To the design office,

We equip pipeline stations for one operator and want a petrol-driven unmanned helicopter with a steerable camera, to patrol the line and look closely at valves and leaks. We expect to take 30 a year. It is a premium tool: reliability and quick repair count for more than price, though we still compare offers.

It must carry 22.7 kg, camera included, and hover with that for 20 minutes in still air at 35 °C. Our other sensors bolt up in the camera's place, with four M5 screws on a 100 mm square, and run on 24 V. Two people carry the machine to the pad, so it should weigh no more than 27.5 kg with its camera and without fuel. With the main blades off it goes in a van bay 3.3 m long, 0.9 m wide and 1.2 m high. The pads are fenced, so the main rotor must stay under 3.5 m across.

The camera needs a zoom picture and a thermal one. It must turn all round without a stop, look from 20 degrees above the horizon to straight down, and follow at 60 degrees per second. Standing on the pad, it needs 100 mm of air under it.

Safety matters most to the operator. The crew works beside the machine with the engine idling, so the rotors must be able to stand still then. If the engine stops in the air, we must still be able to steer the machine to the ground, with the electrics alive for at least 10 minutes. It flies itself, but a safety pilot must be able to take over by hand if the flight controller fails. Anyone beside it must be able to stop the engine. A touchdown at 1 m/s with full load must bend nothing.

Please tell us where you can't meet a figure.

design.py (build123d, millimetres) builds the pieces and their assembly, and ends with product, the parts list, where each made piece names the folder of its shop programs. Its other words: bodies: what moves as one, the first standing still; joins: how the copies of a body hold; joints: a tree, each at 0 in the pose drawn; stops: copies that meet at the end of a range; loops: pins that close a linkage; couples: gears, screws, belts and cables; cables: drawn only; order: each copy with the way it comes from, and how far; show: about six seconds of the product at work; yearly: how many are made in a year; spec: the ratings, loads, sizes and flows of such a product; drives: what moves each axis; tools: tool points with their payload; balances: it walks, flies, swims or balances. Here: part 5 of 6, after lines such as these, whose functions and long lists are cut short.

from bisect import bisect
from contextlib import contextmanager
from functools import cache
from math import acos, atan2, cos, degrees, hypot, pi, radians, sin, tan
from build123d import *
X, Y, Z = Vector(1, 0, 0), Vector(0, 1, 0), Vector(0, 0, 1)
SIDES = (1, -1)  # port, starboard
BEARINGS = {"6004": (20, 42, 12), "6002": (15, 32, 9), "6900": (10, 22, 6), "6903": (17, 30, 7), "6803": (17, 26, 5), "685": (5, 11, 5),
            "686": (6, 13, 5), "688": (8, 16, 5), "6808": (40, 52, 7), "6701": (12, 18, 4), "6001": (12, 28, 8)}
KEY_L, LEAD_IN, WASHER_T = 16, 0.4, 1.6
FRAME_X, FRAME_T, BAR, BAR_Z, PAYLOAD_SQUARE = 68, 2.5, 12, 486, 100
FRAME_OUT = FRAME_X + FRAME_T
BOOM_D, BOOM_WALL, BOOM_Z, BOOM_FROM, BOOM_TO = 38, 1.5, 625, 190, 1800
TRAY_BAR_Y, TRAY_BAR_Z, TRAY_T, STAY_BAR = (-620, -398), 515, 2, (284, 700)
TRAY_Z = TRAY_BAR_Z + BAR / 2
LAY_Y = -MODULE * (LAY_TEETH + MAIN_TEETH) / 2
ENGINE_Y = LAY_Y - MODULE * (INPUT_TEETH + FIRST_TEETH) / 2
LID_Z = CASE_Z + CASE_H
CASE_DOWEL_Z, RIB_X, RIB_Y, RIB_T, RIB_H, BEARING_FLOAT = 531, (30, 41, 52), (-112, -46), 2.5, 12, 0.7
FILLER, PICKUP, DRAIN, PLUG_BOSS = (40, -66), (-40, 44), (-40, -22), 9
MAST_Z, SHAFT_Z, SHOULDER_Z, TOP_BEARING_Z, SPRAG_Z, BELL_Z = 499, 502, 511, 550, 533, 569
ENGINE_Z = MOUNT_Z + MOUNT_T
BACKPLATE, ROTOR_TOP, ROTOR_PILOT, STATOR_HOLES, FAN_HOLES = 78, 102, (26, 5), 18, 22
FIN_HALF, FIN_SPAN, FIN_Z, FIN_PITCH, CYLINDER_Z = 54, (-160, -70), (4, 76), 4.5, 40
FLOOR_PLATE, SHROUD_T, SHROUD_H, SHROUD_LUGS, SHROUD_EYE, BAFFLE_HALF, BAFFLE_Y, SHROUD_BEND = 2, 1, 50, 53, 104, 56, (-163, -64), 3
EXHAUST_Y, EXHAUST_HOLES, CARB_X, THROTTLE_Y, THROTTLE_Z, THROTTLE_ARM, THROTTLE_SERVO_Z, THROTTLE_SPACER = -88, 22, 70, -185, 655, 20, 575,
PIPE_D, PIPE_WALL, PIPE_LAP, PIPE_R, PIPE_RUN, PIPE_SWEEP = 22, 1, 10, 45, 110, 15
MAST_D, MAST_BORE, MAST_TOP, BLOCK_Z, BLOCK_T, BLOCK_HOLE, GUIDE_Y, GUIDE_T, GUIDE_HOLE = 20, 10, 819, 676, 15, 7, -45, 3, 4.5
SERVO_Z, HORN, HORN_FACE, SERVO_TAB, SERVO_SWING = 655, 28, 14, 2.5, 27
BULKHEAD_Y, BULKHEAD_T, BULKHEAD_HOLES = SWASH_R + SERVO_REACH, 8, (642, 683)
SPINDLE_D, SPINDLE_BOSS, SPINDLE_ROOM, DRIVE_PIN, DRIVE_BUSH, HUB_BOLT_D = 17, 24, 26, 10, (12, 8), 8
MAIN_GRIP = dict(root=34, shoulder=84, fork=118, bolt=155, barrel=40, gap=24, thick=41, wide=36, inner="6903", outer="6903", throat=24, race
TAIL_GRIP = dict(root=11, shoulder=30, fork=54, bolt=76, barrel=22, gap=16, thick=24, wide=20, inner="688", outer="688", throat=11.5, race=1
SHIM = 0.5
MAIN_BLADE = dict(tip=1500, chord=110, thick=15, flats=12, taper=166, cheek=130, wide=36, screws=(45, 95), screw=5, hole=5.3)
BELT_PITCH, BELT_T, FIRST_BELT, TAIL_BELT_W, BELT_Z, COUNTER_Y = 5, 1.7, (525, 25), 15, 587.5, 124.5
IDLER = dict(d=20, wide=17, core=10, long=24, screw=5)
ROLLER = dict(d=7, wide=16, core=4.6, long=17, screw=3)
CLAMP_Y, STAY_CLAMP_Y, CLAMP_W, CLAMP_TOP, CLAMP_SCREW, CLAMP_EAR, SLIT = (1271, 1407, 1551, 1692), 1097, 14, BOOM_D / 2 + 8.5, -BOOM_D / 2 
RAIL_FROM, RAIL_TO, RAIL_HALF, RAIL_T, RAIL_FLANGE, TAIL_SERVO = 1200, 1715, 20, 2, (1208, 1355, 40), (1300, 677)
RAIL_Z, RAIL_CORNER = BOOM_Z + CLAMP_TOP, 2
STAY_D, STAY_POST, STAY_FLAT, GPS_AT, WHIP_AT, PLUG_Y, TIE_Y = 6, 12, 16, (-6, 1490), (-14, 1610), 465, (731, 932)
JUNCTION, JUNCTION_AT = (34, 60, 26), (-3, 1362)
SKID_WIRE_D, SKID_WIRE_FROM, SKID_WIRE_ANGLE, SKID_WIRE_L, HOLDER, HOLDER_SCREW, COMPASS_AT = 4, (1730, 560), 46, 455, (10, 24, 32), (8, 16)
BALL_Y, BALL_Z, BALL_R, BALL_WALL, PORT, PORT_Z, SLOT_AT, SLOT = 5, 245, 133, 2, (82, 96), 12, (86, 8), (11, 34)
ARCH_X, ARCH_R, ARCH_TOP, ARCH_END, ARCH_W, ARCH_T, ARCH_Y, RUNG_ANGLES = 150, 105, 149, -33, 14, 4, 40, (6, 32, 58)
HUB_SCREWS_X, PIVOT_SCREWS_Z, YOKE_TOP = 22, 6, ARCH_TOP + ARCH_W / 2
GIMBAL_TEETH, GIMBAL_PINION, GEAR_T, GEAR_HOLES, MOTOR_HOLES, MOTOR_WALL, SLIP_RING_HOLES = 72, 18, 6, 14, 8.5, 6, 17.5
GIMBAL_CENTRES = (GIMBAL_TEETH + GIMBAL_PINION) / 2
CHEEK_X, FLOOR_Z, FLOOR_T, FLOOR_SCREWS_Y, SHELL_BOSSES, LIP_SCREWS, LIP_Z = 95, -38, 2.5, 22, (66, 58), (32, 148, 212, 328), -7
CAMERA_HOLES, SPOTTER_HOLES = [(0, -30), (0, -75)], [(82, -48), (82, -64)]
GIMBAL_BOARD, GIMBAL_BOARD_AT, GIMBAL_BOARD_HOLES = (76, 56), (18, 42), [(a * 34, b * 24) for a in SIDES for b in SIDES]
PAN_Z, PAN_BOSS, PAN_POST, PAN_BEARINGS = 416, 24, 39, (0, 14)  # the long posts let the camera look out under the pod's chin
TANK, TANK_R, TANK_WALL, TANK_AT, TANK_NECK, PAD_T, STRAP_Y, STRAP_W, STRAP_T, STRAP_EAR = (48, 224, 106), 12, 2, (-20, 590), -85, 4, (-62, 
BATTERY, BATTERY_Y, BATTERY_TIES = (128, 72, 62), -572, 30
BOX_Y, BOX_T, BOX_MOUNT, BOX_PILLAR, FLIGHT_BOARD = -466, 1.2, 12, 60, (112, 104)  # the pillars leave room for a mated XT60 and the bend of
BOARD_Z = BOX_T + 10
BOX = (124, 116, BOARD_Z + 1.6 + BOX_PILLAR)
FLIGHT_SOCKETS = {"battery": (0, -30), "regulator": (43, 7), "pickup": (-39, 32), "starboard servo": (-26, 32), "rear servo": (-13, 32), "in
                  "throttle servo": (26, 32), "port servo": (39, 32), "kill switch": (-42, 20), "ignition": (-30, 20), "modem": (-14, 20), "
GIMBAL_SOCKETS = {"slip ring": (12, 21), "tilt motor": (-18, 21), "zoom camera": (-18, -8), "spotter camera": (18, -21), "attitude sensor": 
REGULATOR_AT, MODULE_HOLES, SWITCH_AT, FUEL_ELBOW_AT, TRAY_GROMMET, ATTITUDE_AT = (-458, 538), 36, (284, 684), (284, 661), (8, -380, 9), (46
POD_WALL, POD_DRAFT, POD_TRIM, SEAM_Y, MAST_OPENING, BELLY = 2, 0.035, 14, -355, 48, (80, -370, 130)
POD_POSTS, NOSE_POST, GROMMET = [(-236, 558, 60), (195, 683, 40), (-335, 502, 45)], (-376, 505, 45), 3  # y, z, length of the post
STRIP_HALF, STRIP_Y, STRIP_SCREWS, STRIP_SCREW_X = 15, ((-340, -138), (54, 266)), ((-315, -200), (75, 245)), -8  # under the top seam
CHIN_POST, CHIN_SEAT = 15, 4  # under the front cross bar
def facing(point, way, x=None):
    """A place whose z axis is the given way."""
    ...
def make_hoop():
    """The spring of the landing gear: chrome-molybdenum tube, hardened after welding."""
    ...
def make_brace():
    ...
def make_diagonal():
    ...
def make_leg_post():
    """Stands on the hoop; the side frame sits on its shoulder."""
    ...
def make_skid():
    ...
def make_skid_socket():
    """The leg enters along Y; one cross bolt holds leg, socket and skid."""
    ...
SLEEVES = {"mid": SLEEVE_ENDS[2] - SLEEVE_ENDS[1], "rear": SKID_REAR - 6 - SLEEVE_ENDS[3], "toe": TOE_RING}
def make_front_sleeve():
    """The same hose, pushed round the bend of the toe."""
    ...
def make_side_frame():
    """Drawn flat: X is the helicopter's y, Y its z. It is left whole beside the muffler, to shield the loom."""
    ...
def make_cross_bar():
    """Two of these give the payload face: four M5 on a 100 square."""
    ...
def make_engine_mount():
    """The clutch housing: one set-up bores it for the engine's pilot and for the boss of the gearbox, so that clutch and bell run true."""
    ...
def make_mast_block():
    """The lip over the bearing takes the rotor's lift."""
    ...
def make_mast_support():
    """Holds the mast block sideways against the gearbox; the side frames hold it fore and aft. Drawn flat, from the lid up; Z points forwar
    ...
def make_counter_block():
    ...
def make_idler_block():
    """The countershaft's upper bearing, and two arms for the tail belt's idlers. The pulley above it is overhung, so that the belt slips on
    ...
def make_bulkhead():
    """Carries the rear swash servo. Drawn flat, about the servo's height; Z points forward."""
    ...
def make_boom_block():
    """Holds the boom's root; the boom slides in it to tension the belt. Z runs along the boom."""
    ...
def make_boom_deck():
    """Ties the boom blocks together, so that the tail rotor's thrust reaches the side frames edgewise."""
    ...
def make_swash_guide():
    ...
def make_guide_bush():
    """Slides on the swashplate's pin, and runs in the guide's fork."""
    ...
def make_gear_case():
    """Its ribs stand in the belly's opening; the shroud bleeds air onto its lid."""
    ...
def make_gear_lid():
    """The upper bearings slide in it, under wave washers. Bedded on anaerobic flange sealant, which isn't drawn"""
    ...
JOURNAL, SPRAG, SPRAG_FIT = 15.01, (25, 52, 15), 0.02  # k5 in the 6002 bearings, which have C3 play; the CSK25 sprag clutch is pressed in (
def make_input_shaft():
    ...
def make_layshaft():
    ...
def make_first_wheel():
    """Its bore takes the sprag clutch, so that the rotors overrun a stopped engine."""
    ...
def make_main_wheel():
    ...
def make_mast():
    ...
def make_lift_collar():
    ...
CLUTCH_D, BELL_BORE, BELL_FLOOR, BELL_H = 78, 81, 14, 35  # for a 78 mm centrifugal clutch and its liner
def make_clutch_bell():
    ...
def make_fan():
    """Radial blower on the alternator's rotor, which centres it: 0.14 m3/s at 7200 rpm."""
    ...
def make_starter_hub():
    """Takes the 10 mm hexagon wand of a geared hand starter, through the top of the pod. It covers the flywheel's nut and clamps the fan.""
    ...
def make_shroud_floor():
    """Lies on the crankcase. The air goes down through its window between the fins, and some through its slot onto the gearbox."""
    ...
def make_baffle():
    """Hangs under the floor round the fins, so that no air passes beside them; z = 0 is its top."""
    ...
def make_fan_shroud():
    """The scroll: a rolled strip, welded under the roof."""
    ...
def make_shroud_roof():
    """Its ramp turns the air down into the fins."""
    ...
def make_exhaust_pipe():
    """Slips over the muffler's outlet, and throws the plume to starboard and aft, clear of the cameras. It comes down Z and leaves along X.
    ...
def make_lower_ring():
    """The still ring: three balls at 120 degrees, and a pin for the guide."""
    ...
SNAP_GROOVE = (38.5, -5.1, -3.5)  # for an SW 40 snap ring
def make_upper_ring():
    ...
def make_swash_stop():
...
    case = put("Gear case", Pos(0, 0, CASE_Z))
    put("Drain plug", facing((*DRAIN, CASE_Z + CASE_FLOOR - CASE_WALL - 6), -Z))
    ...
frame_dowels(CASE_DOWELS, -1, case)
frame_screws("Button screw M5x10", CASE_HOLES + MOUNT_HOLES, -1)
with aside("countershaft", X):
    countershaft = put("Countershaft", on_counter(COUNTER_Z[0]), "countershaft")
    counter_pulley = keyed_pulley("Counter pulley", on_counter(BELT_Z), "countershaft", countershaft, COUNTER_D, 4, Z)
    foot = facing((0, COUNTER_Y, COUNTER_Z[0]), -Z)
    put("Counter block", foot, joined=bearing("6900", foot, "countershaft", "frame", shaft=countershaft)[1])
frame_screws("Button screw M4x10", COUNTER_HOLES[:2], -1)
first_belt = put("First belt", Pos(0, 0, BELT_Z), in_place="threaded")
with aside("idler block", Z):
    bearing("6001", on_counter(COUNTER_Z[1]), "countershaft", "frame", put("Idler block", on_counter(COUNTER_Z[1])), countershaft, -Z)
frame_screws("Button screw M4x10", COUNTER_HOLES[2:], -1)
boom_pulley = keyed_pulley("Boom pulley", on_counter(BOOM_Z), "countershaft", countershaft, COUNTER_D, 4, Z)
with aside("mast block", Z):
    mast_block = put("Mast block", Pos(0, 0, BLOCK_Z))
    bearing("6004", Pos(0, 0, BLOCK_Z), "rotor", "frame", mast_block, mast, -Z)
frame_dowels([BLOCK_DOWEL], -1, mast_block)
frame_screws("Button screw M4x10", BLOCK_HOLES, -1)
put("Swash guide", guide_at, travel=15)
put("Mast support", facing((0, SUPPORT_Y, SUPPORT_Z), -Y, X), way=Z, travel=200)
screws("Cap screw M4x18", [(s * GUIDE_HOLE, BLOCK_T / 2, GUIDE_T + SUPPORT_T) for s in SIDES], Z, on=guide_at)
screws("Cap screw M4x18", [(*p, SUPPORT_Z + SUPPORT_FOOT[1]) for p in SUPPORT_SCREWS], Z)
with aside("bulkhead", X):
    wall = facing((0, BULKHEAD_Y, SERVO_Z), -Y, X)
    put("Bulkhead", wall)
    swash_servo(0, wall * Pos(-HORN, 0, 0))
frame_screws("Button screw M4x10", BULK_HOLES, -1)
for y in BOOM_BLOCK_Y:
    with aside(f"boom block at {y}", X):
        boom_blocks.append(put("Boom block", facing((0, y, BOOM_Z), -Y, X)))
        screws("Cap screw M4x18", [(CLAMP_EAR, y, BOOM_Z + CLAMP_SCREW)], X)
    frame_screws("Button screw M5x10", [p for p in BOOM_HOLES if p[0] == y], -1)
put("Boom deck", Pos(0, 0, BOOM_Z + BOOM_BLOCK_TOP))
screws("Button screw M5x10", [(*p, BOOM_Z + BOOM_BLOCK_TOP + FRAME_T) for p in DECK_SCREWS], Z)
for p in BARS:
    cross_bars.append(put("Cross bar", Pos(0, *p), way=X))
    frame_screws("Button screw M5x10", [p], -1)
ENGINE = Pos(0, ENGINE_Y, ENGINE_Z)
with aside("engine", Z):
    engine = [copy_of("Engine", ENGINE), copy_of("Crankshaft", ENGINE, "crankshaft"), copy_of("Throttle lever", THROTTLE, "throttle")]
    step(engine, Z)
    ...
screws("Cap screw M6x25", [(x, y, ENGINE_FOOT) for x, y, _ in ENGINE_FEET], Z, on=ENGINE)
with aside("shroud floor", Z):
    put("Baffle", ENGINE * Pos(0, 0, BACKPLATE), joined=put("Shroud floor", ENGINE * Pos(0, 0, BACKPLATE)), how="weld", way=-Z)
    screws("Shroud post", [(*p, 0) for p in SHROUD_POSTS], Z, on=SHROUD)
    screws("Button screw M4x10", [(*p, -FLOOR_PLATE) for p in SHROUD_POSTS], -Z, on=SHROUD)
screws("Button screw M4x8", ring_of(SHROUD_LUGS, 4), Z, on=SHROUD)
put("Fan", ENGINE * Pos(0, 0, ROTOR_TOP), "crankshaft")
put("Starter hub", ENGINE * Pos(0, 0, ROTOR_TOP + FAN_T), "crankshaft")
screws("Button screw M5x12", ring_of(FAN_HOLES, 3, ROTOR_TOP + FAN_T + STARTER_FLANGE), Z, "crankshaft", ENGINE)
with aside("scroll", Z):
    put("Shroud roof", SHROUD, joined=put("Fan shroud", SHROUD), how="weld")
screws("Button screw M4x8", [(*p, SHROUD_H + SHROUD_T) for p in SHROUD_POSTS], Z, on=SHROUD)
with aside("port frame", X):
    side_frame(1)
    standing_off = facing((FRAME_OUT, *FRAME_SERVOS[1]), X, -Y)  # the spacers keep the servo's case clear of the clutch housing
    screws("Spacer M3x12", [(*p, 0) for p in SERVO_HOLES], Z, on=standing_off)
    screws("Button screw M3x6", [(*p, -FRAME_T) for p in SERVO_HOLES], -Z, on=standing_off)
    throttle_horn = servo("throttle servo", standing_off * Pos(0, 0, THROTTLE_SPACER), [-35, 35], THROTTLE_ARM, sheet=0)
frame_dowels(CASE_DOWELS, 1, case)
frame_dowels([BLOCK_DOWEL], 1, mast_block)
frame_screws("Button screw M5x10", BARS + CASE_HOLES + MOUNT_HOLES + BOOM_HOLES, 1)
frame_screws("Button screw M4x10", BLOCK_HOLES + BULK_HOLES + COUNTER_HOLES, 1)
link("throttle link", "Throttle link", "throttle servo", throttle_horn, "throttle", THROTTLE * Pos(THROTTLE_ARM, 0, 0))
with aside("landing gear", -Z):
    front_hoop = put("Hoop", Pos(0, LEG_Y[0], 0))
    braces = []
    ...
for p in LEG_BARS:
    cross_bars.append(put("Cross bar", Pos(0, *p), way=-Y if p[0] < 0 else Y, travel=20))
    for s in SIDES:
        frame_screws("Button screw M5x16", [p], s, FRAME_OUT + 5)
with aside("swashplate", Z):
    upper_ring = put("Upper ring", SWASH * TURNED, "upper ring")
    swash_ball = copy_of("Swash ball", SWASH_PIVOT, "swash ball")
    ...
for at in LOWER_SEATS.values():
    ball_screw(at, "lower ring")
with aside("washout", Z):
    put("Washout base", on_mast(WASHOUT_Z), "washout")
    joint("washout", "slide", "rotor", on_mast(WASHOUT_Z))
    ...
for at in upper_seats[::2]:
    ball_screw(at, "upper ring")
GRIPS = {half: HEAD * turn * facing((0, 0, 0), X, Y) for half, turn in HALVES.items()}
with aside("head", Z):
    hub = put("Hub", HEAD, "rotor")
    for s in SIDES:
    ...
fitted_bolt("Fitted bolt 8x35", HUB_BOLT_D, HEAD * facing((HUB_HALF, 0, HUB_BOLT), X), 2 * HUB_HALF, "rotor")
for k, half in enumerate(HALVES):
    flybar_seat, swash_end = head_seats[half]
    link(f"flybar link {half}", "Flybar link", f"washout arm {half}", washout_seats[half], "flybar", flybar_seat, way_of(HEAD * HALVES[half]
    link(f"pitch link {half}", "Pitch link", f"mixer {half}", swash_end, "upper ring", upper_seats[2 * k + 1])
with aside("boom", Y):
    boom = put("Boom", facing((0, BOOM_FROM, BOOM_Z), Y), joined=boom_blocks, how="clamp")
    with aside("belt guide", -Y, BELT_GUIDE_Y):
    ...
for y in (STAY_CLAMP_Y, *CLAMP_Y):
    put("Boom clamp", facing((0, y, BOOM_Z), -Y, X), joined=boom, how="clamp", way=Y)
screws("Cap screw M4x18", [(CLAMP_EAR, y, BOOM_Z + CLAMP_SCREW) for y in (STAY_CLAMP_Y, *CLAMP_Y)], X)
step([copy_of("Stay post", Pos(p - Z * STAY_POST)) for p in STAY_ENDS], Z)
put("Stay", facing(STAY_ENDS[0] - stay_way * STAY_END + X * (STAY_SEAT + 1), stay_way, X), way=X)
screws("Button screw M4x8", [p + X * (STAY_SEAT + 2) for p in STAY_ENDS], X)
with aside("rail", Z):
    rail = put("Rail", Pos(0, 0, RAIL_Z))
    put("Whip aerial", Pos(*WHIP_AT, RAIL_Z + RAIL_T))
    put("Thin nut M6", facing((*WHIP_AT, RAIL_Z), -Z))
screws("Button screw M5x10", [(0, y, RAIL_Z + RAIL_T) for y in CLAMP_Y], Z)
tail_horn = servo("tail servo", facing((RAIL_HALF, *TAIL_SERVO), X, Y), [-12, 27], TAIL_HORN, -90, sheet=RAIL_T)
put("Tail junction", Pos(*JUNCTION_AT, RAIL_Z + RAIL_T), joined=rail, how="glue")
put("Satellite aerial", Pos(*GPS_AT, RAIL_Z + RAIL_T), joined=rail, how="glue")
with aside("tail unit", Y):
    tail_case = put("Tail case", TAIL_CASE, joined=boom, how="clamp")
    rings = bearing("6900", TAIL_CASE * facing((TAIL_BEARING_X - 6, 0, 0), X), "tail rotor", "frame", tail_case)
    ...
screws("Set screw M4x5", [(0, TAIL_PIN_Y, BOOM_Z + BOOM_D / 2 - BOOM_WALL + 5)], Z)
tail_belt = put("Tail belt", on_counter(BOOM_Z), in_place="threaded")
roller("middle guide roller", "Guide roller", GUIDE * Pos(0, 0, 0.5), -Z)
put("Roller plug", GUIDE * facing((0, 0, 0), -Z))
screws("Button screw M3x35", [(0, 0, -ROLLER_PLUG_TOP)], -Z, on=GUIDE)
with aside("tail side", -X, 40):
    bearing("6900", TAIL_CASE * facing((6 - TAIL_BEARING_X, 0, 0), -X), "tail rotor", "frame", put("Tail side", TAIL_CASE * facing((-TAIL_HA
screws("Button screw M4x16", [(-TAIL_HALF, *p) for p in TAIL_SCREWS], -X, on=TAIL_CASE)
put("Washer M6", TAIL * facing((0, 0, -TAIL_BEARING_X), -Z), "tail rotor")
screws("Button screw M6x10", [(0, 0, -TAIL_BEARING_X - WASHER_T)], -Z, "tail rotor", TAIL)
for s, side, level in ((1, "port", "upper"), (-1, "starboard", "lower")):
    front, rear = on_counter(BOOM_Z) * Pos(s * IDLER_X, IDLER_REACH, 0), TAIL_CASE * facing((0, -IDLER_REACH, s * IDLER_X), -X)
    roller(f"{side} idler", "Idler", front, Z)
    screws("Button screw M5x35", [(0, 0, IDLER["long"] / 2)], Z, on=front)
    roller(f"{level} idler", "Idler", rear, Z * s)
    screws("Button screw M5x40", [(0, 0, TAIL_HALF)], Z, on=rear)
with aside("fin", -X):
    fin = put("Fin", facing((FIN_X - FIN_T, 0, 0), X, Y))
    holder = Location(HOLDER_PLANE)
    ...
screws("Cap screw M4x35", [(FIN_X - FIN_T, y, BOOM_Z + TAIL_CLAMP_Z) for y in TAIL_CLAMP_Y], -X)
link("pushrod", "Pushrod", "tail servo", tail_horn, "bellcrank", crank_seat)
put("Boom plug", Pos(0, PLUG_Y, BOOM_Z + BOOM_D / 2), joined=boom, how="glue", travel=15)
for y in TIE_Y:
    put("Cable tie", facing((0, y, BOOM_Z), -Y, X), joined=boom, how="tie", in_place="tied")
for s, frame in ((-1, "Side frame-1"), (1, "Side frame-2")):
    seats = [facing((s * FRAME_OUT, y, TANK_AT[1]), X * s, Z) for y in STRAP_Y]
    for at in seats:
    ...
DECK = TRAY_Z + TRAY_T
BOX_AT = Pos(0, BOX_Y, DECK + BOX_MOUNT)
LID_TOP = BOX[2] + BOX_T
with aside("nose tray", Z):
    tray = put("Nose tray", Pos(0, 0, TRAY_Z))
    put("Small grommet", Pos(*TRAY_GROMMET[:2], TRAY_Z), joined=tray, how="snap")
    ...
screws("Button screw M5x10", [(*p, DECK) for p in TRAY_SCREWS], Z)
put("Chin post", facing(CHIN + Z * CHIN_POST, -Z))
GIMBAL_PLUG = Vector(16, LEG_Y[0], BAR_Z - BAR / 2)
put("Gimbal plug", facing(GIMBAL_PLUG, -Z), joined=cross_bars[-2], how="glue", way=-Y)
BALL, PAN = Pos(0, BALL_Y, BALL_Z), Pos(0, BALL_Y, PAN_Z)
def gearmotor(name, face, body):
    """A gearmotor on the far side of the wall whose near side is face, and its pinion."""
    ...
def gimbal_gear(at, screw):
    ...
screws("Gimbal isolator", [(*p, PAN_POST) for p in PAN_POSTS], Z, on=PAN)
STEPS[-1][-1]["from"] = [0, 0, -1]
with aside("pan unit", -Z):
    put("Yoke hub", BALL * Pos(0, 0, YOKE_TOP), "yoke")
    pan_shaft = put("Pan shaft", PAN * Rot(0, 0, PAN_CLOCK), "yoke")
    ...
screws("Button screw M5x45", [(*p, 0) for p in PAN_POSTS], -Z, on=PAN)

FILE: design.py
with aside("ball", -Z):
    cradle = put("Cradle floor", BALL * Pos(0, 0, FLOOR_Z - FLOOR_T), "ball")
    axles = {s: BALL * facing((s * (CHEEK_X + MOTOR_WALL), 0, 0), X * s, Z) for s in SIDES}
    for s in SIDES:
        face = BALL * facing((s * (CHEEK_X + MOTOR_WALL), 0, 0), X * -s, Y * -s)
        with aside("port cheek" if s > 0 else "starboard cheek", Z):
            rings = bearing("6803", face, "yoke", "ball", put("Cradle cheek", face, "ball"), way=X * s)
            if s < 0:
                gearmotor("tilt", face, "ball")
            with aside("port axle" if s > 0 else "starboard axle", X * s):
                axle = put("Tilt axle", axles[s], "yoke", rings[0])
                if s < 0:
                    tilt_gear = gimbal_gear(axles[s] * Pos(0, 0, 2), "Button screw M3x8")
                else:
                    for z, way in ((-MOTOR_WALL, -Z), (TILT_OUT, Z)):
                        put("Cable bush", axles[s] * facing((0, 0, z), way), "yoke", axle, "glue")
    put("Zoom camera", BALL, "ball")
    put("Spotter camera", BALL, "ball")
    put("Attitude sensor", BALL * Pos(*ATTITUDE_AT, FLOOR_Z), "ball", cradle, "glue")
    screws("Spacer M3x10", [(*p, FLOOR_Z) for p in GIMBAL_STANDOFFS], Z, "ball", BALL)
    screws("Button screw M3x8", [(*p, FLOOR_Z - FLOOR_T) for p in FLOOR_SCREWS + CAMERA_HOLES + SPOTTER_HOLES], -Z, "ball", BALL)
    screws("Button screw M3x6", [(*p, FLOOR_Z - FLOOR_T) for p in GIMBAL_STANDOFFS], -Z, "ball", BALL)
    put("Gimbal board", BALL * Pos(*GIMBAL_BOARD_AT, FLOOR_Z + 10), "ball")
    screws("Button screw M3x6", [(*p, FLOOR_Z + 11.6) for p in GIMBAL_STANDOFFS], Z, "ball", BALL)
    put("Ball bottom", BALL, "ball", way=-Z)
    screws("Tapping screw", [(*p, FLOOR_Z) for p in SHELL_SCREWS], Z, "ball", BALL)
    put("Ball top", BALL, "ball")
    for p in lip_screws(BALL_R):
        screws("Tapping screw", [p], p.normalized(), "ball", BALL)
    for s in SIDES:
        block = BALL * facing((s * ARCH_X, 0, 0), X * s, Z)
        put("Pivot block", block, "yoke")
        screws("Set screw M4x5", [(12.7, 0, 0)], X, "yoke", block)

for s in SIDES:
    put("Arch", BALL * facing((0, s * ARCH_Y, 0), Y * s, X * -s), "yoke", travel=400)
    screws("Button screw M4x10", [(x, s * (ARCH_Y + ARCH_T), z) for x, z in ARCH_SCREWS], Y * s, "yoke", BALL)
    STEPS[-1][-1]["travel"] = 400  # from the open, by the arch's own way
    if s > 0:
        step([copy_of("Rung", BALL * facing((x, 0, z), Y), "yoke") for x, z in RUNGS], -Y)
    screws("Button screw M3x10", [(x, s * (ARCH_Y + ARCH_T), z) for x, z in RUNGS], Y * s, "yoke", BALL)

# Exhaust, pod and main blades
with aside("exhaust", -Z):
    outlet = ENGINE * Pos(EXHAUST_X, MUFFLER_AXIS[0], MUFFLER_AXIS[1] - OUTLET_L - 2) * Rot(0, 0, 180 - PIPE_SWEEP)
    put("Exhaust pipe", outlet, joined=put("Muffler", ENGINE), how="weld", way=-Z)
screws("Cap screw M5x16", [(x, y, z - 5) for x, y, z in EXHAUST_SCREWS], -Z, on=ENGINE)
for s in SIDES:
    for y, z, length in (*POD_POSTS, NOSE_POST):
        post = next(f"Pod post {length}-{k + 1}" for k, p in enumerate(PLACES[f"Pod post {length}"]) if (p.position - Vector(s * FRAME_OUT, y, z)).length < 1)
        put("Pod washer", facing((s * (FRAME_OUT + length), y, z), X * s), joined=post, how="glue")
with aside("nose", -Y):
    nose = put("Nose", HOME)
    put("Pane", Location(WINDOW_PLANE), joined=nose, how="glue")
    put("Intake screen", HOME, joined=nose, how="glue", way=Y, travel=20)
screws("Button screw M5x10", [CHIN - Z * CHIN_SEAT], -Z)
with aside("pod port", X):
    pod_port = put("Pod port", HOME)
    strips = [put(piece, HOME, joined=pod_port, how="glue", way=-Z, travel=20) for piece in ("Front strip", "Rear strip")]
put("Pod starboard", HOME, way=-X)
for y in sum(STRIP_SCREWS, ()):
    p, out = seam_point(y, STRIP_SCREW_X)
    screws("Tapping screw", [p], out)
put("Blanking plug", Pos(seam_point(ENGINE_Y)[0]), joined=strips[0], travel=15)
for s in SIDES:
    screws("Button screw M4x12", [(s * (FRAME_OUT + length + GROMMET + POD_WALL), y, z) for y, z, length in (*POD_POSTS, NOSE_POST)], X * s)
for half, at in GRIPS.items():
    fit_blade(f"pitch {half}", "Main", MAIN_BLADE, MAIN_GRIP, at, "Fitted bolt 10x40", "Button screw M5x32")

for name, y, z in (("layshaft", LAY_Y, SPRAG_Z), ("input shaft", ENGINE_Y, SPRAG_Z), ("crankshaft", ENGINE_Y, ENGINE_Z + 10), ("countershaft", COUNTER_Y, BELT_Z)):
    joint(name, "hinge", "frame", Pos(0, y, z))


def copies(piece, shape):
    return [shape.moved(place) for place in PLACES[piece]]


# ---------------------------------------------------------------- cables and fuel lines

CABLES = []
DARK, RED, GREY, FUEL = "black rubber", "#b3261e rubber", "#77797c rubber", "#d9c34a rubber"


def cable(d, finish, *stops):
    """Through the given points, each alone or in a pair with its direction; a body's name among them holds for those after it."""
    body, through = "frame", []
    for stop in stops:
        if isinstance(stop, str):
            body = stop
            continue
        p, way = (Vector(stop[0]), Vector(stop[1]).normalized()) if isinstance(stop, list) else (Vector(stop), None)
        if way and through and (last := through[-1])[2] and abs(way.dot(last[2])) < 0.1:  # a right angle gets the middle of its arc
            through.append((body, (last[1] + p) / 2 + (last[2] - way) * (0.147 * (p - last[1]).length), p - last[1]))
        through.append((body, p, way))
    legs = [(b[1] - a[1]).normalized() for a, b in zip(through, through[1:])]
    ways = [legs[0], *(a + b for a, b in zip(legs, legs[1:])), legs[-1]]
    CABLES.append({"d": d, "finish": finish, "through": [[name, numbers(p), numbers((given or way).normalized())] for (name, p, given), way in zip(through, ways)]})


def from_box(socket, port, dx=0, dz=0):
    """From a socket of the flight board out through a rear grommet, off its middle by dx and dz."""
    x, z = BOX_PORTS[port] + dx, LID_TOP - PORT_DROP + dz
    return [[point(BOX_AT, *FLIGHT_SOCKETS[socket], BOARD_Z + 1.6), (0, 0.5, 1)], *([point(BOX_AT, x, BOX[1] / 2 + y, z), Y] for y in (-3, 3))]


LOOM_X = 77  # where it runs through the clips
LOOM = [(41, -381, 592), (70, -358, 586), (83, -325, 551), (LOOM_X, -280, 530), (LOOM_X, -250, 530), (81, -180, 530), (82, -146, 548), (82, -138, 585), (82, -137, 635),
        (80, -122, 668), (78, -70, 678), (LOOM_X, 0, 678), (LOOM_X, 100, 678), (79, 170, 668), (76, 215, 664)]  # along the outside of a side frame, and over its tank


def loom(s, count, out=0, up=0):
    """The first points of the loom on one side; each cable lies further out or higher than the next."""
    points = [(s * (x + out), y - 0.8 * up * (y in (-146, -138, -137)), z + up) for x, y, z in LOOM[:count]]
    return [[p, Y] if x == LOOM_X else p for p, (x, _, _) in zip(points, LOOM)]


BOOM_TOP, RAIL_TOP, BOX_TOP = BOOM_Z + HARNESS_RISE, RAIL_Z + RAIL_T, DECK + BOX_MOUNT + LID_TOP
STATOR_LEAD = [point(ENGINE, x, y, BACKPLATE - z) for x, y, z in ((28, -10, 0), (31, -21, 4.5), (39, -31, 6), (52, -44, 6.5), (63, -62, 6.5), (67, -90, 6))]
cable(5, DARK, *STATOR_LEAD, (70, -275, 677), (77, -308, 655), (94, -370, 594), (92, -405, 552), (90, REGULATOR_AT[0] + 28, 548))
cable(6, RED, *from_box("regulator", 2, 4), [(63, -378, 600), X], [(88, -405, 598), (0, -1, -0.4)], [(86, -440, REGULATOR_AT[1] + 22), (0, -0.5, -1)])
cable(6, RED, [point(BOX_AT, *FLIGHT_SOCKETS["battery"], BOARD_Z + 1.6), Z], [point(BOX_AT, *FLIGHT_SOCKETS["battery"], BOARD_Z + 26), Z], [point(BOX_AT, 0, -BOX[1] / 2, LID_TOP - PORT_DROP), -Y],
      [(28, -560, 597), X], [(62, -566, 597), X], [(83, -570, 577), -Z], [(BATTERY[0] / 2, BATTERY_Y, 557), -X])
cable(3, GREY, *from_box("throttle servo", 2, -1, -5.5), *loom(1, 5, 0, 5), (77, -222, 537), (77, -200, 546), [(76, -188, THROTTLE_SERVO_Z - 10), Z])
cable(3, GREY, *from_box("port servo", 2, -1, 5.5), *loom(1, 10, 4.5, 0), (84, -75, 670), (86, -35, 660), (88, -8, SERVO_Z))
cable(3, GREY, *from_box("starboard servo", 0, 0, 5), *loom(-1, 10, 4.5, 0), (-84, -75, 670), (-86, -35, 660), (-88, -8, SERVO_Z))
cable(3, GREY, *from_box("rear servo", 0, 4, 0), *loom(-1, 12, 0, 4), (-77, 60, 682), (-77, 85, 679), (-69, 114, 672), [(-53, 119, 662), (1, 0, -0.5)], [(-40, BULKHEAD_Y + 26.5, SERVO_Z), -Y])
cable(3, GREY, *from_box("pickup", 0, 0, -5), *loom(-1, 12, 4, 4), (-81, 58, 682), (-82, 88, 670), (-80, 106, 640), (-78, 108, 600), (-69, 97, 572), (-52, 74, 564),
      [(PICKUP[0], PICKUP[1] + 6, LID_Z + PLUG_BOSS + 6), -Y])
cable(4, RED, *from_box("kill switch", 0, -4, 1), *loom(-1, 15), (-64, 242, 668), (-30, 256, 674), (20, 268, 680), (40, 282, SWITCH_AT[1]), (FRAME_OUT - 18, *SWITCH_AT))
cable(4, RED, *from_box("ignition", 0, 0, 0), [(-58, -380, 600), -X], [(-84, -405, 598), (0, -1, -0.4)], [(-84, -440, REGULATOR_AT[1] + 22), (0, -0.5, -1)])
cable(3, RED, [(-BATTERY[0] / 2, -552, 574), (-1, 1, 0)], (-73, -520, 586), (-73, -440, 606), (-72, -390, 608), *loom(-1, 15, 2, 7.4)[1:], (-62, 246, 678),
      [(16 - FRAME_OUT, SWITCH_AT[0] - 5, SWITCH_AT[1]), Y])
cable(6, RED, (-84, REGULATOR_AT[0] + 28, 548), (-91, -402, 556), (-95, -382, 594), (-62, -382, 638), [(-24, -377, 648), X], [point(ENGINE, 0, FIN_SPAN[0] - 34, CYLINDER_Z), Y])
cable(3, DARK, (-78, REGULATOR_AT[0] + 28, 530), (-98, -400, 540), (-100, -340, 600), (-74, -255, 662), (-64, -212, 669), point(ENGINE, -40, -24, 62))
cable(4, GREY, *from_box("modem", 1, -4, 3), [(-3, -389, 610), Z], [(-2, -405, 624), -Y], (0, BOX_Y - 3, BOX_TOP + 10))
cable(3, GREY, *from_box("inertial unit", 1, 0, 5), [(-10, -391, 609), (-1, 0, 1)], [(-22, -405, 620), -Y], (-24, BOX_Y + 40, BOX_TOP + 11))
cable(4, GREY, *from_box("receiver", 1, 4, 3), [(12, -390, 607), (1, 0, 1)], [(22, -405, 618), -Y], (24, BOX_Y + 40, BOX_TOP + 9))

# Along the boom
cable(HARNESS_D, DARK, *from_box("boom", 2, -3.5), *loom(1, 15), (64, 242, 664), (28, 256, 659), (3, 286, 657), (0, 340, BOOM_TOP + 1), (0, 390, BOOM_TOP + 1), (0, PLUG_Y - 35, BOOM_TOP + 2))
cable(3, DARK, [(44, BOX_Y - 28, BOX_TOP + 10), (1, 1, 0)], (54, -460, 620), (64, -400, 612), *loom(1, 15, 4.5, 5)[1:], (68, 247, 669), (32, 262, 662), (9, 288, 656.5), (6, 340, BOOM_TOP), (5, PLUG_Y - 35, BOOM_TOP + 1))
cable(HARNESS_D, "#4a4038 rubber", (0, PLUG_Y + 35, BOOM_TOP + 2), *((0, y, BOOM_TOP + 0.18) for y in (600, *TIE_Y, TIE_Y[1] + 40)), (-9, 1040, BOOM_TOP + 1),
      (-17, STAY_CLAMP_Y, BOOM_TOP + 2), (-16, 1165, RAIL_TOP + 3), (-15, 1240, RAIL_TOP + 4), (-14, JUNCTION_AT[1] - 30, RAIL_TOP + 6))
cable(3, DARK, (0, JUNCTION_AT[1] - 30, TAIL_SERVO[1]), (0, TAIL_SERVO[0] + 10, TAIL_SERVO[1]))
cable(3, DARK, (-8, JUNCTION_AT[1] + 30, RAIL_TOP + 8), (-9, 1430, RAIL_TOP + 5), (GPS_AT[0], GPS_AT[1] - 22, RAIL_TOP + 6))
cable(3, DARK, (-16, JUNCTION_AT[1] + 30, RAIL_TOP + 8), (-26, 1440, RAIL_TOP + 4), (-32, 1490, RAIL_TOP + 3), (-24, 1560, RAIL_TOP + 4), (WHIP_AT[0], WHIP_AT[1] - 5, RAIL_TOP + 6))
cable(3, DARK, (10, JUNCTION_AT[1] + 30, RAIL_TOP + 8), (19, 1445, RAIL_TOP + 1), (22, 1500, RAIL_Z - 5), (28, 1551, BOOM_Z + 5), (28, 1640, BOOM_Z - 8), (23, 1695, BOOM_Z - 28), (4, 1722, 584), (-10, COMPASS_AT[0] - 23, COMPASS_AT[1]))

# To the camera ball: slip ring, hollow pan shaft, port side of the yoke, hollow tilt axle
in_ball = lambda *points: [point(BALL, *p) for p in points]


def from_gimbal(socket):
    x, y = Vector(GIMBAL_BOARD_AT).X + GIMBAL_SOCKETS[socket][0], GIMBAL_BOARD_AT[1] + GIMBAL_SOCKETS[socket][1]
    return point(BALL, x, y, FLOOR_Z + 11.6)


cable(5, DARK, *from_box("gimbal", 1, 0, -3), *([(*TRAY_GROMMET[:2], z), -Z] for z in (565, TRAY_Z - 3)), (11, -364, 490), (16, -320, 476), [GIMBAL_PLUG - (0, 22, 5), Y])
cable(5, DARK, [GIMBAL_PLUG + (0, 22, -5), Y], [point(PAN, 0, -11, PAN_BOSS + 13), Y])
cable(4, GREY, [point(PAN, 0, 11, PAN_BOSS + 13), Y], [(20, 40, PAN_Z + 44), (1, 0, 0.4)], [point(PAN, GIMBAL_CENTRES, 11, MOTOR_WALL + 58), -Y])
cable(3.5, DARK, "yoke", point(PAN, 0, 0, PAN_BOSS - 10), [point(BALL, -2, 0, YOKE_TOP + 1.5), -Z], [point(BALL, 10.5, 0, YOKE_TOP - 11.4), X], *in_ball((56, 0, YOKE_TOP - 9), (98, 0, 144), (131, 0, 116), (152, 0, 76),
      (160, 0, 42)), [point(BALL, 167, 0, 13), -Z], *([point(BALL, x, 0, 0), -X] for x in (154, CHEEK_X)), "ball", *in_ball((70, 10, 6), (46, 42, 6)), [from_gimbal("slip ring"), -Z])
cable(4, GREY, "ball", [from_gimbal("tilt motor"), Z], [point(BALL, MOTOR_WALL + 57 - CHEEK_X, GIMBAL_CENTRES, 0), -X])
cable(4, GREY, "ball", [from_gimbal("zoom camera"), Z], [point(BALL, 0, 8, 0), -Y])
cable(3, GREY, "ball", [from_gimbal("spotter camera"), Z], *in_ball((48, 6, 2), (70, -24, 10), (80, -46, SLOT_AT[1])))
cable(3, GREY, "ball", [from_gimbal("attitude sensor"), Z], *in_ball((27, 15, -10), (37, -8, -14)), [point(BALL, ATTITUDE_AT[0], ATTITUDE_AT[1] + 11, FLOOR_Z + 4), -Y])

# Fuel: the starboard tank feeds the port one, and that the carburettor. Both are filled, in turn, by the port elbow, and breathe by the starboard one;
# the elbows stand in the open behind the pod, 0.6 m from the muffler
NIPPLE_X, NIPPLE_Y, NIPPLE_Z = FRAME_OUT + PAD_T + TANK[0] / 2, TANK_AT[0] + TANK_NECK, TANK_AT[1] + TANK[2] / 2 + NECK_H + 12
nipple = lambda s, k, way=Z: [Vector(s * NIPPLE_X, NIPPLE_Y, NIPPLE_Z) + nipples(3 if s > 0 else 2)[k], way]
cable(5, FUEL, nipple(-1, 0), (-76, -78, 700), (-38, -63, 704), (38, -63, 704), (76, -78, 700), nipple(1, 0, -Z))
cable(5, FUEL, nipple(1, 1), [(95, -126, 680), -Y], (92, -156, 676), (CARB_X + 12, THROTTLE_Y + 12, THROTTLE_Z + 12))
for s in SIDES:
    cable(5, FUEL, nipple(s, -1), [(s * 106, -86, 682), Y], (s * 102, 0, 666), (s * 98, 120, 652), (s * 85, 210, 646), (s * 69, 240, 649),
          [(s * (FRAME_X - ELBOW_BARB[2]), FUEL_ELBOW_AT[0] - ELBOW_BARB[0], FUEL_ELBOW_AT[1]), Y])

if __name__ == "__main__":
    assembly = Compound(children=[
        *copies("Side frame", make_side_frame()),  # Side frame
        *copies("Clinch nut M4", make_clinch_nut()),  # Clinch nut M4
        *copies("Master switch", make_toggle_switch()),  # Master switch
        *copies("Thin nut M6", make_thin_nut(6)),  # Thin nut M6
        *copies("Fuel elbow", make_fuel_elbow()),  # Fuel elbow
        *copies("Vent valve", make_vent_valve()),  # Vent valve
        *copies("Pod post 60", make_spacer(4, 7, 60)),  # Pod post 60
        *copies("Pod post 40", make_spacer(4, 7, 40)),  # Pod post 40
        *copies("Pod post 45", make_spacer(4, 7, 45)),  # Pod post 45
        *copies("Button screw M4x10", make_button_screw(4, 10)),  # Button screw M4x10
        *copies("Servo", make_servo()),  # Servo
        *copies("Servo output", make_servo_output()),  # Servo output
        *copies("Cap screw M3x10", make_cap_screw(3, 10)),  # Cap screw M3x10
        *copies("Lock nut M3", make_lock_nut(3)),  # Lock nut M3
        *copies("Servo horn", make_servo_horn()),  # Servo horn
        *copies("Button screw M3x6", make_button_screw(3, 6)),  # Button screw M3x6
        *copies("Servo link", make_ball_link(LINKS["Servo link"])),  # Servo link
        *copies("Link ball", make_link_ball()),  # Link ball
        *copies("Button screw M3x14", make_button_screw(3, 14)),  # Button screw M3x14
        *copies("Gear case", make_gear_case()),  # Gear case
        *copies("Drain plug", make_plug(8, 8, 11, 5)),  # Drain plug
        *copies("Dowel 4x12", make_dowel(4, 12)),  # Dowel 4x12
        *copies("Bearing 6004 inner", make_bearing_ring(*BEARINGS["6004"], outer=False)),  # Bearing 6004 inner
        *copies("Bearing 6004 outer", make_bearing_ring(*BEARINGS["6004"], outer=True)),  # Bearing 6004 outer
        *copies("Bearing 6002 inner", make_bearing_ring(*BEARINGS["6002"], outer=False)),  # Bearing 6002 inner
        *copies("Bearing 6002 outer", make_bearing_ring(*BEARINGS["6002"], outer=True)),  # Bearing 6002 outer
        *copies("Mast", make_mast()),  # Mast
        *copies("Mast plug", make_dowel(MAST_BORE + 1.2, 10)),  # Mast plug
        *copies("Main wheel", make_main_wheel()),  # Main wheel
        *copies("Spring pin 6x32", make_spring_pin(6, 32)),  # Spring pin 6x32
        *copies("Layshaft", make_layshaft()),  # Layshaft
        *copies("First wheel", make_first_wheel()),  # First wheel
        *copies("Sprag clutch", make_ring(*SPRAG, 0.5)),  # Sprag clutch
        *copies("Input shaft", make_input_shaft()),  # Input shaft
        *copies("Wave washer", make_ring(26, 31.5, BEARING_FLOAT + 0.1)),  # Wave washer
        *copies("Gear lid", make_gear_lid()),  # Gear lid
        *copies("Cap screw M4x12", make_cap_screw(4, 12)),  # Cap screw M4x12
        *copies("Lip seal 20", make_ring(20, 30, 7, 0.4)),  # Lip seal 20
        *copies("Lip seal 15", make_ring(15, 26, 7, 0.4)),  # Lip seal 15
        *copies("Breather plug", make_plug(10, 8, 14, 10)),  # Breather plug
        *copies("Speed pickup", make_plug(8, 27, 12, 12)),  # Speed pickup
        *copies("Cap screw M5x20", make_cap_screw(5, 20)),  # Cap screw M5x20
        *copies("Clutch bell", make_clutch_bell()),  # Clutch bell
        *copies("Clutch liner", make_ring(CLUTCH_D, BELL_BORE - 0.06, BELL_H - BELL_FLOOR - 1)),  # Clutch liner
        *copies("Dowel 4x24", make_dowel(4, 24)),  # Dowel 4x24
        *copies("Spring pin 4x24", make_spring_pin(4, 24)),  # Spring pin 4x24
        *copies("Mast pulley", make_mast_pulley()),  # Mast pulley
        *copies("Spring pin 4x28", make_spring_pin(4, 28)),  # Spring pin 4x28
        *copies("Lift collar", make_lift_collar()),  # Lift collar
        *copies("Mast block", make_mast_block()),  # Mast block
        *copies("Countershaft", make_countershaft()),  # Countershaft
        *copies("Key 4x4", make_key(4)),  # Key 4x4
        *copies("Counter pulley", make_pulley("counter", FIRST_BELT[1], COUNTER_D, 4)),  # Counter pulley
        *copies("Boom pulley", make_pulley("boom", TAIL_BELT_W, COUNTER_D, 4)),  # Boom pulley
        *copies("Set screw M4x8", make_set_screw(4, 8)),  # Set screw M4x8
        *copies("Set screw M4x5", make_set_screw(4, 5)),  # Set screw M4x5
        *copies("Bearing 6900 inner", make_bearing_ring(*BEARINGS["6900"], outer=False)),  # Bearing 6900 inner
        *copies("Bearing 6900 outer", make_bearing_ring(*BEARINGS["6900"], outer=True)),  # Bearing 6900 outer
        *copies("Counter block", make_counter_block()),  # Counter block
        *copies("Idler block", make_idler_block()),  # Idler block
        *copies("First belt", make_first_belt()),  # First belt
        *copies("Mast support", make_mast_support()),  # Mast support
        *copies("Bulkhead", make_bulkhead()),  # Bulkhead
        *copies("Boom block", make_boom_block()),  # Boom block
        *copies("Cap screw M4x18", make_cap_screw(4, 18)),  # Cap screw M4x18
        *copies("Boom deck", make_boom_deck()),  # Boom deck
        *copies("Button screw M5x10", make_button_screw(5, 10)),  # Button screw M5x10
        *copies("Cross bar", make_cross_bar()),  # Cross bar
        *copies("Engine", make_engine()),  # Engine
        *copies("Crankshaft", make_crankshaft()),  # Crankshaft
        *copies("Throttle lever", make_throttle_lever()),  # Throttle lever
        *copies("Woodruff key", make_woodruff_key()),  # Woodruff key
        *copies("Thin nut M10", make_thin_nut(10)),  # Thin nut M10
        *copies("Clutch", make_clutch()),  # Clutch
        *copies("Engine mount", make_engine_mount()),  # Engine mount
        *copies("Cap screw M6x25", make_cap_screw(6, 25)),  # Cap screw M6x25
        *copies("Muffler", make_muffler()),  # Muffler
        *copies("Exhaust pipe", make_exhaust_pipe()),  # Exhaust pipe
        *copies("Cap screw M5x16", make_cap_screw(5, 16)),  # Cap screw M5x16
        *copies("Alternator stator", make_stator()),  # Alternator stator
        *copies("Cap screw M4x20", make_cap_screw(4, 20)),  # Cap screw M4x20
        *copies("Alternator rotor", make_alternator_rotor()),  # Alternator rotor
        *copies("Lock nut M10", make_lock_nut(10)),  # Lock nut M10
        *copies("Fan", make_fan()),  # Fan
        *copies("Starter hub", make_starter_hub()),  # Starter hub
        *copies("Button screw M5x12", make_button_screw(5, 12)),  # Button screw M5x12
        *copies("Shroud floor", make_shroud_floor()),  # Shroud floor
        *copies("Baffle", make_baffle()),  # Baffle
        *copies("Shroud post", make_spacer(4, 7, SHROUD_H)),  # Shroud post
        *copies("Shroud roof", make_shroud_roof()),  # Shroud roof
        *copies("Button screw M4x8", make_button_screw(4, 8)),  # Button screw M4x8

        *copies("Fan shroud", make_fan_shroud()),  # Fan shroud
        *copies("Kill switch", make_toggle_switch()),  # Kill switch
        *copies("Fill cap", make_fill_cap()),  # Fill cap
        *copies("Spacer M3x12", make_spacer(3, 5.5, THROTTLE_SPACER)),  # Spacer M3x12
        *copies("Throttle link", make_ball_link(LINKS["Throttle link"])),  # Throttle link
        *copies("Hoop", make_hoop()),  # Hoop
        *copies("Brace", make_brace()),  # Brace
        *copies("Diagonal", make_diagonal()),  # Diagonal
        *copies("Leg post", make_leg_post()),  # Leg post
        *copies("Skid", make_skid()),  # Skid
        *copies("Front sleeve", make_front_sleeve()),  # Front sleeve
        *copies("Toe ring", make_hose(SLEEVES["toe"])),  # Toe ring
        *copies("Skid socket", make_skid_socket()),  # Skid socket
        *copies("Mid sleeve", make_hose(SLEEVES["mid"])),  # Mid sleeve
        *copies("Rear sleeve", make_hose(SLEEVES["rear"])),  # Rear sleeve
        *copies("Button screw M4x35", make_button_screw(4, 35)),  # Button screw M4x35
        *copies("Lock nut M4", make_lock_nut(4)),  # Lock nut M4
        *copies("Button screw M5x16", make_button_screw(5, 16)),  # Button screw M5x16
        *copies("Upper ring", make_upper_ring()),  # Upper ring
        *copies("Swash ball", make_swash_ball(False)),  # Swash ball
        *copies("Swash ball race", make_swash_ball(True)),  # Swash ball race
        *copies("Swash stop", make_swash_stop()),  # Swash stop
        *copies("Lower ring", make_lower_ring()),  # Lower ring
        *copies("Bearing 6808 inner", make_bearing_ring(*BEARINGS["6808"], outer=False)),  # Bearing 6808 inner
        *copies("Bearing 6808 outer", make_bearing_ring(*BEARINGS["6808"], outer=True)),  # Bearing 6808 outer
        *copies("Wide washer M3", make_ring(3.2, 9, 0.8)),  # Wide washer M3
        *copies("Snap ring", make_circlip(SNAP_GROOVE[0], 43.1, 1.5)),  # Snap ring
        *copies("Swash guide", make_swash_guide()),  # Swash guide
        *copies("Guide bush", make_guide_bush()),  # Guide bush
        *copies("Washout base", make_washout_base()),  # Washout base
        *copies("Washout arm", make_washout_arm()),  # Washout arm
        *copies("Bush", make_ring(4, BUSH_D, 6)),  # Bush
        *copies("Shoulder screw 4x6", make_shoulder_screw(4, 6)),  # Shoulder screw 4x6
        *copies("Radius arm", make_radius_arm()),  # Radius arm
        *copies("Rod end", make_rod_end()),  # Rod end
        *copies("Shoulder screw 4x20", make_shoulder_screw(4, 20)),  # Shoulder screw 4x20
        *copies("Hub", make_hub()),  # Hub
        *copies("Dowel 3x36", make_dowel(3, 36)),  # Dowel 3x36
        *copies("Drive bush", make_ring(DRIVE_PIN + 0.03, *DRIVE_BUSH)),  # Drive bush
        *copies("Dowel 10x40", make_dowel(DRIVE_PIN, 40)),  # Dowel 10x40
        *copies("Damper", make_damper()),  # Damper
        *copies("Spindle", make_spindle()),  # Spindle
        *copies("Seesaw", make_seesaw()),  # Seesaw
        *copies("Bearing 685 inner", make_bearing_ring(*BEARINGS["685"], outer=False)),  # Bearing 685 inner
        *copies("Bearing 685 outer", make_bearing_ring(*BEARINGS["685"], outer=True)),  # Bearing 685 outer
        *copies("Shoulder screw 5x8", make_shoulder_screw(5, 8)),  # Shoulder screw 5x8
        *copies("Bearing 686 inner", make_bearing_ring(*BEARINGS["686"], outer=False)),  # Bearing 686 inner
        *copies("Bearing 686 outer", make_bearing_ring(*BEARINGS["686"], outer=True)),  # Bearing 686 outer
        *copies("Flybar", make_flybar()),  # Flybar
        *copies("Spindle spacer", make_spindle_spacer()),  # Spindle spacer
        *copies("Bearing 6903 inner", make_bearing_ring(*BEARINGS["6903"], outer=False)),  # Bearing 6903 inner
        *copies("Bearing 6903 outer", make_bearing_ring(*BEARINGS["6903"], outer=True)),  # Bearing 6903 outer
        *copies("Main grip", make_main_grip()),  # Main grip
        *copies("Thrust 17 shaft washer", make_thrust_washer(17, 30, 9, False)),  # Thrust 17 shaft washer
        *copies("Thrust 17 race", make_thrust_washer(17, 30, 9, True)),  # Thrust 17 race
        *copies("Shim 17", make_ring(17, 21, SHIM)),  # Shim 17
        *copies("Bearing 6001 inner", make_bearing_ring(*BEARINGS["6001"], outer=False)),  # Bearing 6001 inner
        *copies("Bearing 6001 outer", make_bearing_ring(*BEARINGS["6001"], outer=True)),  # Bearing 6001 outer
        *copies("Spindle washer", make_spindle_washer()),  # Spindle washer
        *copies("Cap screw M10x20", make_cap_screw(10, 20)),  # Cap screw M10x20
        *copies("Pitch arm", make_pitch_arm()),  # Pitch arm
        *copies("Mixer", make_mixer()),  # Mixer
        *copies("Mixer link", make_ball_link(LINKS["Mixer link"], twisted=True)),  # Mixer link
        *copies("Shim 6", make_ring(6, 8, SHIM)),  # Shim 6
        *copies("Flybar arm", make_flybar_arm()),  # Flybar arm
        *copies("Set screw M4x6", make_set_screw(4, 6)),  # Set screw M4x6
        *copies("Paddle", make_paddle()),  # Paddle
        *copies("Fitted bolt 8x35", make_fitted_bolt(HUB_BOLT_D, 35)),  # Fitted bolt 8x35
        *copies("Lock nut M6", make_lock_nut(6)),  # Lock nut M6
        *copies("Flybar link", make_ball_link(LINKS["Flybar link"])),  # Flybar link
        *copies("Pitch link", make_ball_link(LINKS["Pitch link"])),  # Pitch link
        *copies("Boom", make_boom()),  # Boom
        *copies("Belt guide", make_belt_guide()),  # Belt guide
        *copies("Guide roller core", make_roller(ROLLER, outer=False)),  # Guide roller core
        *copies("Guide roller", make_roller(ROLLER, outer=True)),  # Guide roller
        *copies("Dowel 3x22", make_dowel(3, 22)),  # Dowel 3x22
        *copies("Boom clamp", make_boom_clamp()),  # Boom clamp
        *copies("Stay post", make_stay_post()),  # Stay post
        *copies("Stay", make_stay()),  # Stay
        *copies("Rail", make_rail()),  # Rail
        *copies("Whip aerial", make_whip_aerial()),  # Whip aerial
        *copies("Tail junction", make_unit(*JUNCTION)),  # Tail junction
        *copies("Satellite aerial", make_gps_aerial()),  # Satellite aerial
        *copies("Tail case", make_tail_case()),  # Tail case
        *copies("Key 3x3", make_key(3)),  # Key 3x3
        *copies("Tail pulley", make_pulley("tail", TAIL_BELT_W, 10, 3)),  # Tail pulley
        *copies("Tail shaft", make_tail_shaft()),  # Tail shaft
        *copies("Washer M6", make_ring(6.4, 12, WASHER_T)),  # Washer M6
        *copies("Button screw M6x10", make_button_screw(6, 10)),  # Button screw M6x10
        *copies("Slider ring", make_slider_ring()),  # Slider ring
        *copies("Bearing 6701 inner", make_bearing_ring(*BEARINGS["6701"], outer=False)),  # Bearing 6701 inner
        *copies("Bearing 6701 outer", make_bearing_ring(*BEARINGS["6701"], outer=True)),  # Bearing 6701 outer
        *copies("Slider", make_slider()),  # Slider
        *copies("Ball stud", make_ball_stud()),  # Ball stud
        *copies("Dowel 3x14", make_dowel(3, 14)),  # Dowel 3x14
        *copies("Bellcrank", make_bellcrank()),  # Bellcrank
        *copies("Tail hub", make_tail_hub()),  # Tail hub
        *copies("Dowel 3x16", make_dowel(3, 16)),  # Dowel 3x16
        *copies("Bearing 688 inner", make_bearing_ring(*BEARINGS["688"], outer=False)),  # Bearing 688 inner
        *copies("Bearing 688 outer", make_bearing_ring(*BEARINGS["688"], outer=True)),  # Bearing 688 outer
        *copies("Tail grip", make_tail_grip()),  # Tail grip
        *copies("Thrust 8 shaft washer", make_thrust_washer(8, 16, 5, False, TAIL_GRIP["under"])),  # Thrust 8 shaft washer
        *copies("Thrust 8 race", make_thrust_washer(8, 16, 5, True)),  # Thrust 8 race
        *copies("Shim 8", make_ring(8, 10, SHIM)),  # Shim 8
        *copies("Washer M5", make_ring(5.3, 10, 1)),  # Washer M5
        *copies("Cap screw M5x10", make_cap_screw(5, 10)),  # Cap screw M5x10
        *copies("Tail link", make_ball_link(LINKS["Tail link"])),  # Tail link
        *copies("Tail blade", make_tail_blade()),  # Tail blade
        *copies("Tail cheek", make_tail_cheek()),  # Tail cheek
        *copies("Button screw M3x22", make_button_screw(3, 22)),  # Button screw M3x22
        *copies("Cap screw M5x32", make_cap_screw(5, 32)),  # Cap screw M5x32
        *copies("Lock nut M5", make_lock_nut(5)),  # Lock nut M5
        *copies("Tail belt", make_tail_belt()),  # Tail belt
        *copies("Roller plug", make_roller_plug()),  # Roller plug
        *copies("Button screw M3x35", make_button_screw(3, 35)),  # Button screw M3x35
        *copies("Tail side", make_tail_side()),  # Tail side
        *copies("Button screw M4x16", make_button_screw(4, 16)),  # Button screw M4x16
        *copies("Idler core", make_roller(IDLER, outer=False)),  # Idler core
        *copies("Idler", make_roller(IDLER, outer=True)),  # Idler
        *copies("Button screw M5x35", make_button_screw(5, 35)),  # Button screw M5x35
        *copies("Button screw M5x40", make_button_screw(5, 40)),  # Button screw M5x40
        *copies("Fin", make_fin()),  # Fin
        *copies("Skid holder", make_skid_holder()),  # Skid holder
        *copies("Button screw M3x10", make_button_screw(3, 10)),  # Button screw M3x10
        *copies("Tail skid", make_tail_skid()),  # Tail skid
        *copies("Set screw M3x4", make_set_screw(3, 4)),  # Set screw M3x4
        *copies("Compass", make_unit(46, 28, 26)),  # Compass
        *copies("Cap screw M4x35", make_cap_screw(4, 35)),  # Cap screw M4x35
        *copies("Pushrod", make_ball_link(LINKS["Pushrod"], twisted=True, rod=6)),  # Pushrod
        *copies("Boom plug", make_unit(16, 70, 11)),  # Boom plug
        *copies("Cable tie", make_cable_tie()),  # Cable tie
        *copies("Tank pad", make_tank_pad()),  # Tank pad
        *copies("Edge trim", make_edge_trim()),  # Edge trim
        *copies("Tank", make_tank()),  # Tank
        *copies("Starboard stopper", make_tank_stopper(2)),  # Starboard stopper
        *copies("Tank strap", make_tank_strap()),  # Tank strap
        *copies("Strap liner", make_strap_liner()),  # Strap liner
        *copies("Button screw M4x6", make_button_screw(4, 6)),  # Button screw M4x6
        *copies("Loom clip", make_loom_clip()),  # Loom clip
        *copies("Ignition module", make_unit(56, 44, 22, holes=[(s * MODULE_HOLES, 0) for s in SIDES], foot=4)),  # Ignition module
        *copies("Port stopper", make_tank_stopper(3)),  # Port stopper
        *copies("Regulator", make_unit(56, 44, 26, holes=[(s * MODULE_HOLES, 0) for s in SIDES], foot=4)),  # Regulator
        *copies("Nose tray", make_nose_tray()),  # Nose tray
        *copies("Small grommet", make_grommet(TRAY_GROMMET[2], TRAY_T)),  # Small grommet
        *copies("Box isolator", make_isolator(3, 10, BOX_MOUNT, 5)),  # Box isolator
        *copies("Box base", make_box_base()),  # Box base
        *copies("Spacer M3x10", make_spacer(3, 5.5, 10)),  # Spacer M3x10
        *copies("Flight board", make_flight_board()),  # Flight board
        *copies("Controller board", make_controller_board()),  # Controller board
        *copies("Box pillar", make_spacer(3, 5.5, BOX_PILLAR, 6)),  # Box pillar
        *copies("Box lid", make_box_lid()),  # Box lid
        *copies("Grommet", make_grommet(PORT_D, BOX_T)),  # Grommet
        *copies("Wireless modem", make_unit(88, 50, 20)),  # Wireless modem
        *copies("Safety receiver", make_unit(40, 36, 18)),  # Safety receiver
        *copies("Inertial unit", make_unit(40, 36, 22)),  # Inertial unit
        *copies("Battery pad", make_battery_pad()),  # Battery pad
        *copies("Battery", make_unit(*BATTERY)),  # Battery
        *copies("Battery strap", make_strap_tie(BATTERY[1], TRAY_T + PAD_T + BATTERY[2], 12)),  # Battery strap
        *copies("Chin post", make_spacer(5, 8, CHIN_POST, 8)),  # Chin post
        *copies("Gimbal plug", make_unit(14, 44, 10)),  # Gimbal plug
        *copies("Gimbal isolator", make_isolator(5, 20, 25, 10)),  # Gimbal isolator
        *copies("Yoke hub", make_yoke_hub()),  # Yoke hub
        *copies("Pan shaft", make_pan_shaft()),  # Pan shaft
        *copies("Gimbal gear", make_gimbal_gear()),  # Gimbal gear
        *copies("Button screw M3x16", make_button_screw(3, 16)),  # Button screw M3x16
        *copies("Pan housing", make_pan_housing()),  # Pan housing
        *copies("Bearing 6803 inner", make_bearing_ring(*BEARINGS["6803"], outer=False)),  # Bearing 6803 inner
        *copies("Bearing 6803 outer", make_bearing_ring(*BEARINGS["6803"], outer=True)),  # Bearing 6803 outer
        *copies("Gearmotor", make_gearmotor()),  # Gearmotor
        *copies("Gearmotor shaft", make_gearmotor_shaft()),  # Gearmotor shaft
        *copies("Gimbal pinion", make_gimbal_pinion()),  # Gimbal pinion
        *copies("Set screw M3x3", make_set_screw(3, 3)),  # Set screw M3x3
        *copies("Circlip", make_circlip(16.2, 20.4, 1)),  # Circlip
        *copies("Slip ring", make_slip_ring()),  # Slip ring
        *copies("Slip ring rotor", make_slip_ring_rotor()),  # Slip ring rotor
        *copies("Button screw M3x8", make_button_screw(3, 8)),  # Button screw M3x8
        *copies("Button screw M5x45", make_button_screw(5, 45)),  # Button screw M5x45
        *copies("Cradle floor", make_cradle_floor()),  # Cradle floor
        *copies("Cradle cheek", make_cradle_cheek()),  # Cradle cheek
        *copies("Tilt axle", make_tilt_axle()),  # Tilt axle
        *copies("Cable bush", make_cable_bush()),  # Cable bush
        *copies("Zoom camera", make_zoom_camera()),  # Zoom camera
        *copies("Spotter camera", make_spotter_camera()),  # Spotter camera
        *copies("Attitude sensor", make_unit(22, 22, 8)),  # Attitude sensor
        *copies("Gimbal board", make_gimbal_board()),  # Gimbal board
        *copies("Ball bottom", make_ball_bottom()),  # Ball bottom
        *copies("Tapping screw", make_tapping_screw()),  # Tapping screw
        *copies("Ball top", make_ball_top()),  # Ball top
        *copies("Pivot block", make_pivot_block()),  # Pivot block
        *copies("Arch", make_arch()),  # Arch
        *copies("Rung", make_rung()),  # Rung
        *copies("Pod washer", make_ring(4.2, 12, GROMMET)),  # Pod washer
        *copies("Nose", make_nose()),  # Nose
        *copies("Pane", make_pane()),  # Pane
        *copies("Intake screen", make_intake_screen()),  # Intake screen
        *copies("Pod port", make_pod_port()),  # Pod port
        *copies("Front strip", make_front_strip()),  # Front strip
        *copies("Rear strip", make_rear_strip()),  # Rear strip
        *copies("Pod starboard", make_pod_starboard()),  # Pod starboard
        *copies("Blanking plug", make_blanking_plug()),  # Blanking plug
